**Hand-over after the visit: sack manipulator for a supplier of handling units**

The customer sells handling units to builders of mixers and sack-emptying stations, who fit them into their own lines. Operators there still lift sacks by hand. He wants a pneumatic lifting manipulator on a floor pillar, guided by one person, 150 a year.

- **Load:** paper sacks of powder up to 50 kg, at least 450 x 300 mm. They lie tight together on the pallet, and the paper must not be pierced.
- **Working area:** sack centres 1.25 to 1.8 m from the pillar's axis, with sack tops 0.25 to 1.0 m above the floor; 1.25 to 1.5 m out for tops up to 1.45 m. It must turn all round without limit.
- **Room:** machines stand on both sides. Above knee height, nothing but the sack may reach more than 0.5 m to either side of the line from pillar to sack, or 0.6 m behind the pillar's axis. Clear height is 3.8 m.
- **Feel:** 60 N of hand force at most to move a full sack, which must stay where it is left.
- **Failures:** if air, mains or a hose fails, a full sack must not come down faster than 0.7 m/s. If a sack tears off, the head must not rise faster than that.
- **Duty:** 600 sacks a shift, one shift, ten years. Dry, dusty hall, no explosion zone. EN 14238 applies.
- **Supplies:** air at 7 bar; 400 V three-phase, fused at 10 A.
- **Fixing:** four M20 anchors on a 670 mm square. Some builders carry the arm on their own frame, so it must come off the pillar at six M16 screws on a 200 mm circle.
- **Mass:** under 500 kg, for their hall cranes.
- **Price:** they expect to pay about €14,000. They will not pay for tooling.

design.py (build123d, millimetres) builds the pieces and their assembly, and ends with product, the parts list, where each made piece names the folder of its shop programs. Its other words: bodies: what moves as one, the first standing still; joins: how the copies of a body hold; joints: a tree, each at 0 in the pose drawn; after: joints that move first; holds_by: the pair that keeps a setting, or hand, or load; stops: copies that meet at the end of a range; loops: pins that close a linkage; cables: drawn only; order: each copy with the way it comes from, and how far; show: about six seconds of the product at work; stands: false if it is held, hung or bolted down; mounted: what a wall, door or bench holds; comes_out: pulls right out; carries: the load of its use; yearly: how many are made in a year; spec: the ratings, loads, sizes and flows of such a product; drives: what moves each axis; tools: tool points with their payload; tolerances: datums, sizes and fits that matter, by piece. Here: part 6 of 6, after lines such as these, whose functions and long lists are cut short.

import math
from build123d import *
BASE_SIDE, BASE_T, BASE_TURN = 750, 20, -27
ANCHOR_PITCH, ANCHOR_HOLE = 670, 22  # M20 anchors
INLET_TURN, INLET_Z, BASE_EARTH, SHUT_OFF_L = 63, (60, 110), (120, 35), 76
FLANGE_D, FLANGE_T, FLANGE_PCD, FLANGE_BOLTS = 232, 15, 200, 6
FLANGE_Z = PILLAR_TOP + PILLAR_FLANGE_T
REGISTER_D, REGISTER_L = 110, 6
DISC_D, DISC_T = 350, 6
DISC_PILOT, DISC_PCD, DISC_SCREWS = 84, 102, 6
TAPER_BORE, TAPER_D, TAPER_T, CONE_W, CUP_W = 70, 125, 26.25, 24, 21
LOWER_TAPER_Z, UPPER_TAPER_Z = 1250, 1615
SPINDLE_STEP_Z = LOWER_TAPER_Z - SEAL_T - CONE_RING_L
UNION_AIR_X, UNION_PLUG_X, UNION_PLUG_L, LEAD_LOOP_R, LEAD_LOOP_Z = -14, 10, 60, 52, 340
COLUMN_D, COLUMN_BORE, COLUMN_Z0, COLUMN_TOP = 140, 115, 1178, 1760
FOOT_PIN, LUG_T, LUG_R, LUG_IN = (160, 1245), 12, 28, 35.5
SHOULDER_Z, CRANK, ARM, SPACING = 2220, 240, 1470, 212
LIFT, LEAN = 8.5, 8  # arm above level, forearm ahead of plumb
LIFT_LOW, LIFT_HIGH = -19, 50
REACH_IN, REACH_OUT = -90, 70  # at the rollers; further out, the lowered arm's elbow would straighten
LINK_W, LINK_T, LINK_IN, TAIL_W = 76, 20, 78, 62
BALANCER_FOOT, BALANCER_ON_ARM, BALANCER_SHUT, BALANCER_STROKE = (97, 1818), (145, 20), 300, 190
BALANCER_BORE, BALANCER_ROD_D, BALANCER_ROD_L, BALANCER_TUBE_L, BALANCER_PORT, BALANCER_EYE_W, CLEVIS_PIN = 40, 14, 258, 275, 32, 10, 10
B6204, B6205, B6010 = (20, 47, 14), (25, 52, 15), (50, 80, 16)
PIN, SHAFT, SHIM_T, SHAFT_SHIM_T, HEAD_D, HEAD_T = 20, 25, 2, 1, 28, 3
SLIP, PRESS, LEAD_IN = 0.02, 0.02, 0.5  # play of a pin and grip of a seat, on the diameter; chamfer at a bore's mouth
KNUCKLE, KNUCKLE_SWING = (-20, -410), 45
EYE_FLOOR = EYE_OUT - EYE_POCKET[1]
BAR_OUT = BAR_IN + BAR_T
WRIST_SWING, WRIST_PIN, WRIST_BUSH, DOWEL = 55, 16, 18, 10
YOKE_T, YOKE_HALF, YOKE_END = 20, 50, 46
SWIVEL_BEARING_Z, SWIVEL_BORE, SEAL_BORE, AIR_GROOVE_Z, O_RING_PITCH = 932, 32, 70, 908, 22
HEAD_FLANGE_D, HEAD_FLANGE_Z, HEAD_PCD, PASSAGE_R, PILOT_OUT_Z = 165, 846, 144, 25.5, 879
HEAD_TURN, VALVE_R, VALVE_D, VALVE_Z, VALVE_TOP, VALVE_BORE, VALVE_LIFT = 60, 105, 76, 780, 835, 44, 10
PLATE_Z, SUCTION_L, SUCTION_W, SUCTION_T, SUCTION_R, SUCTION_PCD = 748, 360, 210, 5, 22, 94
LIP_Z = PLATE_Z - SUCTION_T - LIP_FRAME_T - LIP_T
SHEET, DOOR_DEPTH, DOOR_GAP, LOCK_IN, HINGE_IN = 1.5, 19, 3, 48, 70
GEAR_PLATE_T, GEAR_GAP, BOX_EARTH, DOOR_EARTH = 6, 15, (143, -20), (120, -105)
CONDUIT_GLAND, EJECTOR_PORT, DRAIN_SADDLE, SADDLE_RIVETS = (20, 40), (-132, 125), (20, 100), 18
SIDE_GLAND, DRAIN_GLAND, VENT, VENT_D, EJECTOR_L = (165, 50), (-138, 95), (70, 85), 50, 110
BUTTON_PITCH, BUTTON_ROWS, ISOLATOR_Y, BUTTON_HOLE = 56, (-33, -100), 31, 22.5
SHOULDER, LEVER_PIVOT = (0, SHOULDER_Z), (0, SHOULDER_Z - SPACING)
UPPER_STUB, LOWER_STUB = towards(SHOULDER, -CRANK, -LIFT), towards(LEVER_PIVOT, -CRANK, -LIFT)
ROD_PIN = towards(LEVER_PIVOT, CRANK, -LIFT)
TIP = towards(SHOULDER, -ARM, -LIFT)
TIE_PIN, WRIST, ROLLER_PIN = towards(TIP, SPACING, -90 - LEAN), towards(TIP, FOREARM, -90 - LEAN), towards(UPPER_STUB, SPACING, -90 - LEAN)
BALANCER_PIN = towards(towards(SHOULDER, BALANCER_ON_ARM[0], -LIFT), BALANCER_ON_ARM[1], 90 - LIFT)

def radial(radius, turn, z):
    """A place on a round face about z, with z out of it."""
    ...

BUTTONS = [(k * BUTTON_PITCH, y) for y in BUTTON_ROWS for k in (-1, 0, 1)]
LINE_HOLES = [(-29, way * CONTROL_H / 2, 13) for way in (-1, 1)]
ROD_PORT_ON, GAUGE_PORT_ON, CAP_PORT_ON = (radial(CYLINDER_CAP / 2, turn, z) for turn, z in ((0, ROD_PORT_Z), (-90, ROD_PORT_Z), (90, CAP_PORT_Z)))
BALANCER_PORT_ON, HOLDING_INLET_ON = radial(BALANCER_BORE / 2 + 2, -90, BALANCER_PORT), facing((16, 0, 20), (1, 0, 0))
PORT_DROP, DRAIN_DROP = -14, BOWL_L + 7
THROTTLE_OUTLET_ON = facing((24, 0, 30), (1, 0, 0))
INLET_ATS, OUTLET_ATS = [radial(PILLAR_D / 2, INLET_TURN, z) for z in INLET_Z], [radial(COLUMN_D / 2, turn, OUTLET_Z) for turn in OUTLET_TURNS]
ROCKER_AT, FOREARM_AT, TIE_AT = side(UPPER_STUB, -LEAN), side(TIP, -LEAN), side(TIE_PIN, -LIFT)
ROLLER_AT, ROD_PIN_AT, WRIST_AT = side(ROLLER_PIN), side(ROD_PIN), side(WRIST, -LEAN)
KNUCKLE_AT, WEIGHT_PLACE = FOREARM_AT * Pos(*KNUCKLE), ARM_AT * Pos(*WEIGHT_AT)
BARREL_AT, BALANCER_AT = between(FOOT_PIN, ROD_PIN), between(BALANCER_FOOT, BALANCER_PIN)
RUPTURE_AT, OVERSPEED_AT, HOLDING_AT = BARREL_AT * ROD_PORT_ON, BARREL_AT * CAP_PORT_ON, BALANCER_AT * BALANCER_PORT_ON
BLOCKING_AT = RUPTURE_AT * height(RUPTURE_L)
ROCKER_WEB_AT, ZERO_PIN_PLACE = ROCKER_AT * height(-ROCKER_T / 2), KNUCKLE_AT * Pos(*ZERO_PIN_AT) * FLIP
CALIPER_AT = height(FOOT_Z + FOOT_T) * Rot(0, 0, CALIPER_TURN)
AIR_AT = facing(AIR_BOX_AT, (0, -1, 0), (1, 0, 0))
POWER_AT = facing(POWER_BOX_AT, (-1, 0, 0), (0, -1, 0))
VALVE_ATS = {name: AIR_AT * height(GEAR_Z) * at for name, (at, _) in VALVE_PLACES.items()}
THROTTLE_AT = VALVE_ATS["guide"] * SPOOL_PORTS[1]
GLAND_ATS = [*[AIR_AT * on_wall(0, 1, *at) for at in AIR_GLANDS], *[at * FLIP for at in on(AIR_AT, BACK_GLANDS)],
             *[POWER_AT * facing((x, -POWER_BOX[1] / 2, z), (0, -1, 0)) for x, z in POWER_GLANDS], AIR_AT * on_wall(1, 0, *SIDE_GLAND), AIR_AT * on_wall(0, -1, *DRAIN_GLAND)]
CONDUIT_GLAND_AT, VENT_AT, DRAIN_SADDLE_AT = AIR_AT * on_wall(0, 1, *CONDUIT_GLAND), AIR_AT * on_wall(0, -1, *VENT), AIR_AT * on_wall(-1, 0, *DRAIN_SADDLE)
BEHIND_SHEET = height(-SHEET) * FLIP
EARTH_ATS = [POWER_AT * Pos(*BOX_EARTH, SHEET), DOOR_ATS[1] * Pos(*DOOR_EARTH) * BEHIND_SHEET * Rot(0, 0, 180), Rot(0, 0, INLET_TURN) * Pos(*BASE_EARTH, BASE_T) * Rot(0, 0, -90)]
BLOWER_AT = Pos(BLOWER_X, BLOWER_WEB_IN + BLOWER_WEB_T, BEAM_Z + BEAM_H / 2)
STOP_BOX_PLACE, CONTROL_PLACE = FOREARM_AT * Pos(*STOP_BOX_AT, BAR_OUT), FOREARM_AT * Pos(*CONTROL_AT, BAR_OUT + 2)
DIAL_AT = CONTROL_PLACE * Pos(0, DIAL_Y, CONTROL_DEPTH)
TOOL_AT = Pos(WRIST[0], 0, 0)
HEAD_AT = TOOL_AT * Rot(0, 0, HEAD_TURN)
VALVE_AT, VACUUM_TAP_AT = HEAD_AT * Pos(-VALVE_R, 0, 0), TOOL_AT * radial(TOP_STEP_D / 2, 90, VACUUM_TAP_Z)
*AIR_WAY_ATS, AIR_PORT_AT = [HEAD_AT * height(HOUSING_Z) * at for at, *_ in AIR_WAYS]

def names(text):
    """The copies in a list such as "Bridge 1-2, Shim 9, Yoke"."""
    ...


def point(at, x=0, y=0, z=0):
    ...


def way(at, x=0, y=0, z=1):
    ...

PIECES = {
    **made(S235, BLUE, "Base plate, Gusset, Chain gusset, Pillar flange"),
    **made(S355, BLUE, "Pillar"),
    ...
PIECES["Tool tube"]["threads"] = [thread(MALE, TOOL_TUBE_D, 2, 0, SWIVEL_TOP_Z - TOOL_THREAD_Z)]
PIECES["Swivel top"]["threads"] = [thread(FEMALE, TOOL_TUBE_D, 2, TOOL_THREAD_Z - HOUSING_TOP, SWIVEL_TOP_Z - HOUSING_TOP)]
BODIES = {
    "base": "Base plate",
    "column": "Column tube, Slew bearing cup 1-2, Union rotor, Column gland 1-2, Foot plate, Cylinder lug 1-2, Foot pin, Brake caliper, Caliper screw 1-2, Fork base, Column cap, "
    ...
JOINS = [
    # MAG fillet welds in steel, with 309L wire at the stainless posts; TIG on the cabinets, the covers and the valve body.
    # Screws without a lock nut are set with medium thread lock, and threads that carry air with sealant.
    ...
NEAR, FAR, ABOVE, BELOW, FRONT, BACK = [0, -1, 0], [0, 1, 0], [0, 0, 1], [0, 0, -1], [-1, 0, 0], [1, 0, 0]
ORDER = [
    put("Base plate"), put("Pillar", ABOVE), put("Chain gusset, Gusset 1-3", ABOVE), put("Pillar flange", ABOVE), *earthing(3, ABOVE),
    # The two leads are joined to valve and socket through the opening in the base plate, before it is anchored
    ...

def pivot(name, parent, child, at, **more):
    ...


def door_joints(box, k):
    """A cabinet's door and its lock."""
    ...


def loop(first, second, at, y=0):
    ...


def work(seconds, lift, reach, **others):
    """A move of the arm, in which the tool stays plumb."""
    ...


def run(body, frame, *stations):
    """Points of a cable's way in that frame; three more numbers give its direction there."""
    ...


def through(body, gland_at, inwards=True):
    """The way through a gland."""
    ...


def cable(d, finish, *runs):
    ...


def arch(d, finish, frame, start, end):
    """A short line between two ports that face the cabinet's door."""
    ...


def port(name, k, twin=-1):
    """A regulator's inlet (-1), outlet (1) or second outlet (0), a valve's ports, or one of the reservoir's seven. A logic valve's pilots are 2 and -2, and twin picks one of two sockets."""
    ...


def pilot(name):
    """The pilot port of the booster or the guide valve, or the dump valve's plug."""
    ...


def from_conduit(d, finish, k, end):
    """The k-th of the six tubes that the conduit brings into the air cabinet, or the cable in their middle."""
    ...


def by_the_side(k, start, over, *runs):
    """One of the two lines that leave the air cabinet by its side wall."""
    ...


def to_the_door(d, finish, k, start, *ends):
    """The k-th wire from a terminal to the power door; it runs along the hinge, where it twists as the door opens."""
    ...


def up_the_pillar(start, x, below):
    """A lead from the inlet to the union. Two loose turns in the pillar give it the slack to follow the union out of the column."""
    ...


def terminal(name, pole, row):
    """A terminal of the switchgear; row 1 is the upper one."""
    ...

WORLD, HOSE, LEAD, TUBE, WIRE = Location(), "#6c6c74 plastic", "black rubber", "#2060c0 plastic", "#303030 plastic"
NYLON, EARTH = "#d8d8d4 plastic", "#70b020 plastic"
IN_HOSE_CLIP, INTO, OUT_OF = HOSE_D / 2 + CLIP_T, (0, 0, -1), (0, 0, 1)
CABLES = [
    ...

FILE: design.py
    cable(6, LEAD, run("forearm", CONTROL_PLACE, (8, -52, 22, -1, -0.5, 0)), run("forearm", CONTROL_PLACE * Pos(2.2, 0), (*LINE_HOLES[0], 0, -1, 0)), run("forearm", FOREARM_AT, (-34, -1250, BAR_OUT - 6), (-38, -1256, 36)),
          run("tool", TOOL_AT, (-48, 12, WRIST[1] + 30), (-44, 22, WRIST[1] - 25), (-12, 42, 1095), (12, 72, 1040), (6, 114, 982)), run("tool", AIR_PORT_AT, (0, 0, 15, *INTO))),
    cable(6, LEAD, run("head", HEAD_AT * radial(60, 90, PILOT_OUT_Z), (0, 0, 15, *OUT_OF)), run("head", HEAD_AT, (-30, 90, 886), (-92, 58, 926)), run("head", VALVE_AT * radial(19, 90, VALVE_TOP + 101), (0, 0, 15, *INTO))),
    # Supply, up the pillar and the spindle to the union
    cable(9, LEAD, run("base", WORLD, (-80, 450, BASE_T + 5), (-85, 330, BASE_T + 5), (40, 265, BASE_T + 12)), run("base", INLET_ATS[0], (0, 0, SHUT_OFF_L, *INTO))),
    cable(9, LEAD, run("base", INLET_ATS[0], (0, 0, -8, *INTO)), up_the_pillar(INLET_Z[0], UNION_AIR_X, 20)),
    cable(9, LEAD, run("base", INLET_ATS[1], (0, 0, -9, *INTO)), up_the_pillar(INLET_Z[1], UNION_PLUG_X, UNION_PLUG_L)),
    cable(4, EARTH, run("base", INLET_ATS[1], (0, 14, 3, 0, 1, 0)), run("base", EARTH_ATS[2], (0, 10, 60), (0, 34, 22), (0, 18, 4.5, 0, -1, 0))),
    cable(9, LEAD, run("column", OUTLET_ATS[0], (0, 0, -38, *OUT_OF)), through("column", OUTLET_ATS[0], False), run("column", WORLD, (88, -108, 1730), (128, -124, 1746)), through("column", GLAND_ATS[1]),
          run("column", AIR_AT, (142, 150, 60), (112, 142, 114), (20, 140, 125), (-46, 116, 108), (*port("filter", -1), *INTO))),
    cable(9, LEAD, run("column", OUTLET_ATS[1], (0, 0, -38, *OUT_OF)), through("column", OUTLET_ATS[1], False),
          run("column", WORLD, (-50, 118, 1680), (-42, 102, 1600), (-55, 84, 1450), (-110, 44, 1368), (-250, 0, 1365), (-365, -30, 1290), (-440, -46, 1205), (-530, -46, 1178), (-595, -46, 1195)),
          through("column", GLAND_ATS[6]), run("column", POWER_AT, (95, -112, 130), (*terminal("Terminal row", 12, -1), *INTO))),
    cable(9, LEAD, run("column", POWER_AT, (*terminal("Terminal row", 13, 1), *OUT_OF), (115, -60, 120), (143, -110, 135)), through("column", GLAND_ATS[4], False),
          run("column", WORLD, (-570, -78, 1200), (-504, -70, 1187), (-416, -70, 1212), (-365, -70, 1302), (-321, -68, 1393), (-318, -66, 1479), (-377, -45, 1550), (-405, 60, 1550), (-400, 190, 1510)),
          run("column", BLOWER_AT, (-40, 210, 20, 1, 0, 0))),
    cable(8, LEAD, run("column", POWER_AT, (*terminal("Terminal row", 9, -1), *OUT_OF), (100, -105, 97)), through("column", GLAND_ATS[5], False),
          run("column", WORLD, (-530, -82, 1205), (-440, -82, 1215), (-370, -82, 1310), (-280, -72, 1380), (-189, -55, 1350)), through("column", GLAND_ATS[2]),
          run("column", AIR_AT, (-120, -176, 70), (-10, -184, 118), (80, -172, 108), (*port("terminals", -1), *INTO))),
    cable(10, LEAD, run("column", AIR_AT, (*port("guide", 0), *OUT_OF), (62, 26, 134), (88, 100, 112), (96, 148, 50)), through("column", GLAND_ATS[0], False),
          run("column", WORLD, (140, -112, 1760), (230, -112, 1748), (335, -92, 1702)), run("barrel", BLOCKING_AT, (0, -34, 24, 0, 1, 0))),
    cable(6, NYLON, run("column", AIR_AT, (*port("brake", -1), *OUT_OF), (-45, -125, 128), (-112, -146, 112), (-138, -136, 50)), through("column", GLAND_ATS[3], False),
          run("column", WORLD, (-125, -50, 1325)), run("column", CALIPER_AT, (DISC_D / 2 - 11, 15, 55, *INTO))),
    cable(6, NYLON, run("column", CALIPER_AT, (DISC_D / 2 - 11, -15, 55, *OUT_OF)), run("column", WORLD, (-138, -34, 1282), (-84, 0, 1262), (-48, 64, 1250), (60, 82, 1262)),
          run("barrel", BARREL_AT, (0, 80, 36), (66, 78, 100), (80, 66, 340), (150, 56, 440)), run("barrel", BLOCKING_AT, (0, 15, 36, 0, -1, 0))),
    # The line from the cylinder's gauge port, and the balancer's feed
    by_the_side(0, port("interlock", 2), [(60, -30, 150), (104, 120, 135)], run("column", WORLD, (236, -138, 1660)), run("barrel", BARREL_AT * GAUGE_PORT_ON, (0, 0, 20, *INTO), (0, 0, 0, *INTO))),
    by_the_side(1, port("balancer", 1), [(-64, 50, 118), (60, 150, 108)], run("column", WORLD, (232, -128, 1680), (180, -92, 1748), (116, -52, 1782)), run("balancer tube", HOLDING_AT * HOLDING_INLET_ON, (0, 0, 0, *INTO))),
    # In the air cabinet
    *[arch(10, TUBE, AIR_AT, port(*a), port(*b)) for a, b in ((("filter", 1), ("reservoir", 0)), (("reservoir", 5), ("dump", -1)), (("dump", 0), ("booster", -1)))],
    cable(10, TUBE, run("column", AIR_AT, (*port("booster", 1), *OUT_OF), (143, -32, 122), (92, -34, 146, -1, 0, 0), (48, -28, 128), (*port("guide", -1), *INTO))),
    *[arch(6, TUBE, AIR_AT, port(*a), port(*b)) for a, b in ((("reservoir", 2), ("empty", -1)), (("reservoir", 4), ("fault", 0)), (("reservoir", 6), ("brake", 0)),
                                                             (("empty", 1), ("selector", -1)), (("limiter", 1), ("selector", 1)))],
    cable(6, TUBE, run("column", THROTTLE_AT * THROTTLE_OUTLET_ON, (0, 0, 0, *OUT_OF)), run("column", AIR_AT, (100, 44, 100), (132, 40, 124), (128, 18, 150), (100, 4, 138), (*port("booster", 0), *INTO))),
    cable(6, TUBE, run("column", AIR_AT, (*port("reservoir", 1), *OUT_OF), (-104, -11, 136, -0.55, 0.85, 0), (-124, 19, 110), (*port("balancer", -1), *INTO))),
    *[arch(4, TUBE, AIR_AT, port(*a), port(*b)) for a, b in ((("fault", 1), ("lowering", 0)), (("lowering", 1), ("threshold", 0)), (("threshold", 1), ("selector", 2)), (("threshold", 0, 1), ("enable", -1)),
                                                             (("threshold", -1), ("load", 0)), (("load", 1), ("fault", 2)), (("interlock", 2, 1), ("load", 2)),
                                                             (("interlock", 0, 1), ("lowering", 2)), (("interlock", 1, 1), ("fault", -2)))],
    *[arch(4, TUBE, AIR_AT, port(valve, 0), pilot(piloted)) for valve, piloted in (("selector", "booster"), ("enable", "guide"))],
    arch(6, TUBE, AIR_AT, port("fault", -1), (EJECTOR_PORT[0], EJECTOR_PORT[1] - 9, SHEET + EJECTOR_L)),
    *[arch(4, WIRE, AIR_AT, port("terminals", k), plug) for k, plug in ((-0.2, pilot("dump")), (0.2, port("brake", 2)))],
    *[from_conduit(3, TUBE, k, port(*end)) for k, end in enumerate((("limiter", -1), ("interlock", 1), ("interlock", 0), ("threshold", 2), ("reservoir", 3), ("enable", 1)))],
    from_conduit(5, WIRE, 6, port("terminals", 1)),
    cable(6, NYLON, run("column", VALVE_ATS["filter"], (0, -DRAIN_DROP, 47.5, *OUT_OF), (-32, -DRAIN_DROP, 77.5, -1, 0, 0), (-118, 8 - DRAIN_DROP, 77.5, -1, 0, 0)),
          run("column", DRAIN_SADDLE_AT * BEHIND_SHEET, *[(0, y, 3, 0, 1, 0) for y in (-8, 8)]), run("column", AIR_AT, (-156, -70, 100)), through("column", GLAND_ATS[8], False)),
    # In the power box
    *[arch(4, WIRE, POWER_AT, terminal(*a), terminal(*b)) for a, b in ((("Motor breaker", 2, -1), ("Contactor", 2, -1)), (("Contactor", 0, -1), ("Terminal row", 1, 1)), (("Motor breaker", 2, 1), ("Control fuse", 0, 1)),
                                                                        (("Control fuse", 1, 1), ("Power supply", 2, 1)), (("Power supply", 3, -1), ("Terminal row", 11, 1)), (("Safety relay", 1, -1), ("Terminal row", 0, -1)),
                                                                        (("Terminal row", 1, -1), ("Buffer module", 1, -1)), (("Buffer module", 0, 1), ("Safety relay", 0, 1)), (("Contactor", 3, -1), ("Terminal row", 3, 1)))],
    cable(4, EARTH, run("column", POWER_AT, (*terminal("Terminal row", 10, 1), *OUT_OF), (110, -10, 90), (BOX_EARTH[0], BOX_EARTH[1] + 45, 30)), run("column", EARTH_ATS[0], (0, 18, 4.5, 0, -1, 0))),
    to_the_door(4, EARTH, 8, terminal("Terminal row", 10, -1), (DOOR_EARTH[0], DOOR_EARTH[1] + 50, -16), (DOOR_EARTH[0], DOOR_EARTH[1] + 18, -SHEET - 4.5, 0, -1, 0)),
    *[to_the_door(6, WIRE, 6 + k, start, (x + 25, y, -78), (x, y, -SHEET - 62, *OUT_OF))
      for k, (start, (x, y)) in enumerate(((terminal("Terminal row", 12, 1), (13.5, ISOLATOR_Y - 24)), (terminal("Motor breaker", 0, 1), (-13.5, ISOLATOR_Y + 24))))],
    *[to_the_door(4, WIRE, k, terminal("Terminal row", 2 + k % 3 * 2, 1 if k < 3 else -1), (x + 28, y + 16, -66), (x + 7.5, y + 14, -SHEET - 44, *OUT_OF)) for k, (x, y) in enumerate(BUTTONS)],
]

product = {
    "name": "Pneumatic pillar-mounted sack manipulator",
    "yearly": 150,
    "pieces": PIECES,
    "bodies": {body: names(text) for body, text in BODIES.items()},
    "joins": JOINS,
    "joints": [
        # Slew, reach and head swivel are moved by hand. Above 27 degrees at the lever, the fold stop ends the reach inward before its bumper does.
        {"name": "slew", "type": "hinge", "on": "base", "moves": "column", "at": [0, 0, LOWER_TAPER_Z], "axis": ABOVE},
        pivot("lift", "column", "levers", LEVER_PIVOT, range=[LIFT_LOW - LIFT, LIFT_HIGH - LIFT]),
        pivot("carrier pivot", "levers", "carrier", LOWER_STUB),
        pivot("near link pivot", "column", "near link", SHOULDER),
        pivot("far link pivot", "column", "far link", SHOULDER),
        pivot("cylinder pivot", "column", "barrel", FOOT_PIN),
        {"name": "stroke", "type": "slide", "on": "barrel", "moves": "piston", "at": point(ROD_PIN_AT), "axis": way(BARREL_AT)},
        {"name": "reach", "type": "turn-slide", "on": "carrier", "moves": "tie", "at": point(ROLLER_AT), "axis": FRONT, "about": FAR, "range": {"slide": [REACH_IN, REACH_OUT]}, "holds_by": ["Drag pad-1", "Near cheek-1"]},
        pivot("near roller pivot", "tie", "near roller", ROLLER_PIN),
        pivot("far roller pivot", "tie", "far roller", ROLLER_PIN),
        pivot("rocker pivot", "tie", "rocker", ROLLER_PIN),
        pivot("shoulder", "column", "arm", SHOULDER),
        pivot("balancer pivot", "column", "balancer tube", BALANCER_FOOT),
        {"name": "balancer stroke", "type": "slide", "on": "balancer tube", "moves": "balancer rod", "at": point(BALANCER_AT, 0, 0, BALANCER_TUBE_L), "axis": way(BALANCER_AT)},
        pivot("elbow", "arm", "elbow", TIP),
        {"name": "knuckle", "type": "hinge", "on": "elbow", "moves": "forearm", "at": point(KNUCKLE_AT), "axis": FAR, "range": [-KNUCKLE_SWING, KNUCKLE_SWING], "after": {"zero pin": 30},
         "holds_by": ["Friction disc-1", "Outer eye-1"]},
        {"name": "zero pin", "type": "slide", "on": "forearm", "moves": "zero pin", "at": point(ZERO_PIN_PLACE, 0, 0, EYE_FLOOR), "axis": FAR, "range": [0, EYE_FLOOR], "comes_out": True,
         "holds_by": ["Zero pin-1", "Outer eye-2"]},
        {"name": "balance knob", "type": "hinge", "on": "forearm", "moves": "knob", "at": point(DIAL_AT, 0, 0, 24), "axis": FAR, "range": [-135, 135], "holds_by": ["Balance knob-1", "Balance regulator-1"]},
        pivot("wrist", "forearm", "tool", WRIST, range=[LEAN - WRIST_SWING, LEAN + WRIST_SWING], holds_by="hand"),
        {"name": "head swivel", "type": "hinge", "on": "tool", "moves": "head", "at": [WRIST[0], 0, SWIVEL_BEARING_Z], "axis": ABOVE},
        {"name": "release", "type": "slide", "on": "head", "moves": "poppet", "at": point(VALVE_AT, 0, 0, VALVE_TOP), "axis": BELOW, "range": [0, VALVE_LIFT]},
        *door_joints("air", 0), *door_joints("power", 1),
    ],
    "loops": [loop("near link", "carrier", UPPER_STUB, -LINK_IN), loop("far link", "carrier", UPPER_STUB, LINK_IN), loop("piston", "levers", ROD_PIN),
              loop("rocker", "arm", UPPER_STUB), loop("tie", "elbow", TIE_PIN), loop("balancer rod", "arm", BALANCER_PIN)],
    "stops": [
        {"joint": "lift", "at": LIFT_LOW - LIFT, "between": ["Lever-1", "Lift buffer-1"]}, {"joint": "lift", "at": LIFT_HIGH - LIFT, "between": ["Lever-1", "Lift buffer-2"]},
        {"joint": "reach.slide", "at": REACH_OUT, "between": ["Track roller outer-1", "Reach bumper-1"]}, {"joint": "reach.slide", "at": REACH_IN, "between": ["Track roller outer-1", "Reach bumper-2"]},
        {"joint": "knuckle", "at": KNUCKLE_SWING, "between": ["Stop bar-1", "Elbow plate-1"]}, {"joint": "knuckle", "at": -KNUCKLE_SWING, "between": ["Stop bar-2", "Elbow plate-1"]},
        *[{"joint": "wrist", "at": LEAN + end * WRIST_SWING, "between": ["Yoke-1", "Wrist stop pin-1"]} for end in (-1, 1)],
        {"joint": "air door", "at": 180, "between": ["Air door-1", "Air hinge lug-1"]}, {"joint": "power door", "at": 180, "between": ["Power door-1", "Power hinge lug-1"]},
    ],
    "drives": [
        {"joint": "lift", "by": ["Cylinder barrel-1", "Cylinder rod-1"], "rated": 1650, "peak": 1900, "speed": 20, "brake": True},  # at 6 and 7 bar, with the lever square to the rod; the blocking valve holds it both ways
        {"joint": "release", "by": ["Release actuator-1", "Release rod-1"], "rated": 400, "peak": 480, "speed": 100},
    ],
    "tools": [{"on": "Suction lip-1", "at": point(HEAD_AT, 0, 0, LIP_Z), "payload_kg": 50}],
    "cables": CABLES,
    "order": ORDER,
    "show": [work(1.2, -24, -20), work(1.6, 20, 0), work(2, 20, 65, slew=-100, head_swivel=90), work(2.8, -8, 65), work(0.4, -8, 65, release=VALVE_LIFT), work(2, 0, 0, slew=0, head_swivel=0, release=0)],
    "carries": [{"on": ["Suction plate-1"], "newtons": 500}],
    "spec": {
        "grams": 375000,
        "volts": 400, "watts": 800,
        "mates": [["Base plate-1", f"holes {ANCHOR_PITCH}"], ["Pillar flange-1", f"PCD {FLANGE_PCD}"]],
        "loads": [{"in": "Valve body-1", "bar": 0.25}],
        "flows": [{"of": "air", "bar": 0.25, "in": point(TOOL_AT, 0, 0, PLATE_Z + 6), "out": point(TOOL_AT, 0, 0, WRIST[1] + YOKE_T + 30), "bore": 30}],
    },

    "tolerances": {
        "Spindle": {"general": "ISO 2768-mK", "datums": [[DISC_PILOT / 2 - 1, 0, SPINDLE_STEP_Z - FLANGE_Z], [REGISTER_D / 2, 0, -REGISTER_L / 2]],
                    "features": [{"at": [(TAPER_BORE + PRESS) / 2, 0, LOWER_TAPER_Z + CONE_W / 2 - FLANGE_Z], "size": "h6", "ra": 0.8},
                                 {"at": [(TAPER_BORE - SLIP) / 2, 0, UPPER_TAPER_Z + CONE_W / 2 - FLANGE_Z], "size": "js6", "ra": 0.8}]},  # 70 g6: the upper cone slides
        "Column tube": {"general": "ISO 2768-mK", "datums": [[TAPER_D / 2 - 2, 0, LOWER_TAPER_Z + TAPER_T - COLUMN_Z0]],
                        "features": [{"at": [TAPER_D / 2 - PRESS, 0, z + CONE_W / 2 - COLUMN_Z0], "size": "JS7", "ra": 1.6} for z in (LOWER_TAPER_Z, UPPER_TAPER_Z)]},
        "Main shaft": {"general": "ISO 2768-mK", "features": [{"at": [(SHAFT - SLIP) / 2, 0, 0], "size": "js6", "ra": 0.8}]},
        **{link: {"general": "ISO 2768-mK", "features": [{"at": [x, (bearing[1] - PRESS) / 2, -bearing[2] / 2], "size": "JS7", "ra": 1.6} for x, bearing in ((0, B6205), (-CRANK, B6204))]}
           for link in ("Lever", "Upper link")},
        "together": [["Guide rail", "Near cheek"], ["Guide rail", "Far cheek"], ["Outer eye", "Middle eye"]],
    },
    "stands": False,
    "mounted": ["Base plate-1", *names("Anchor 1-4")],
}
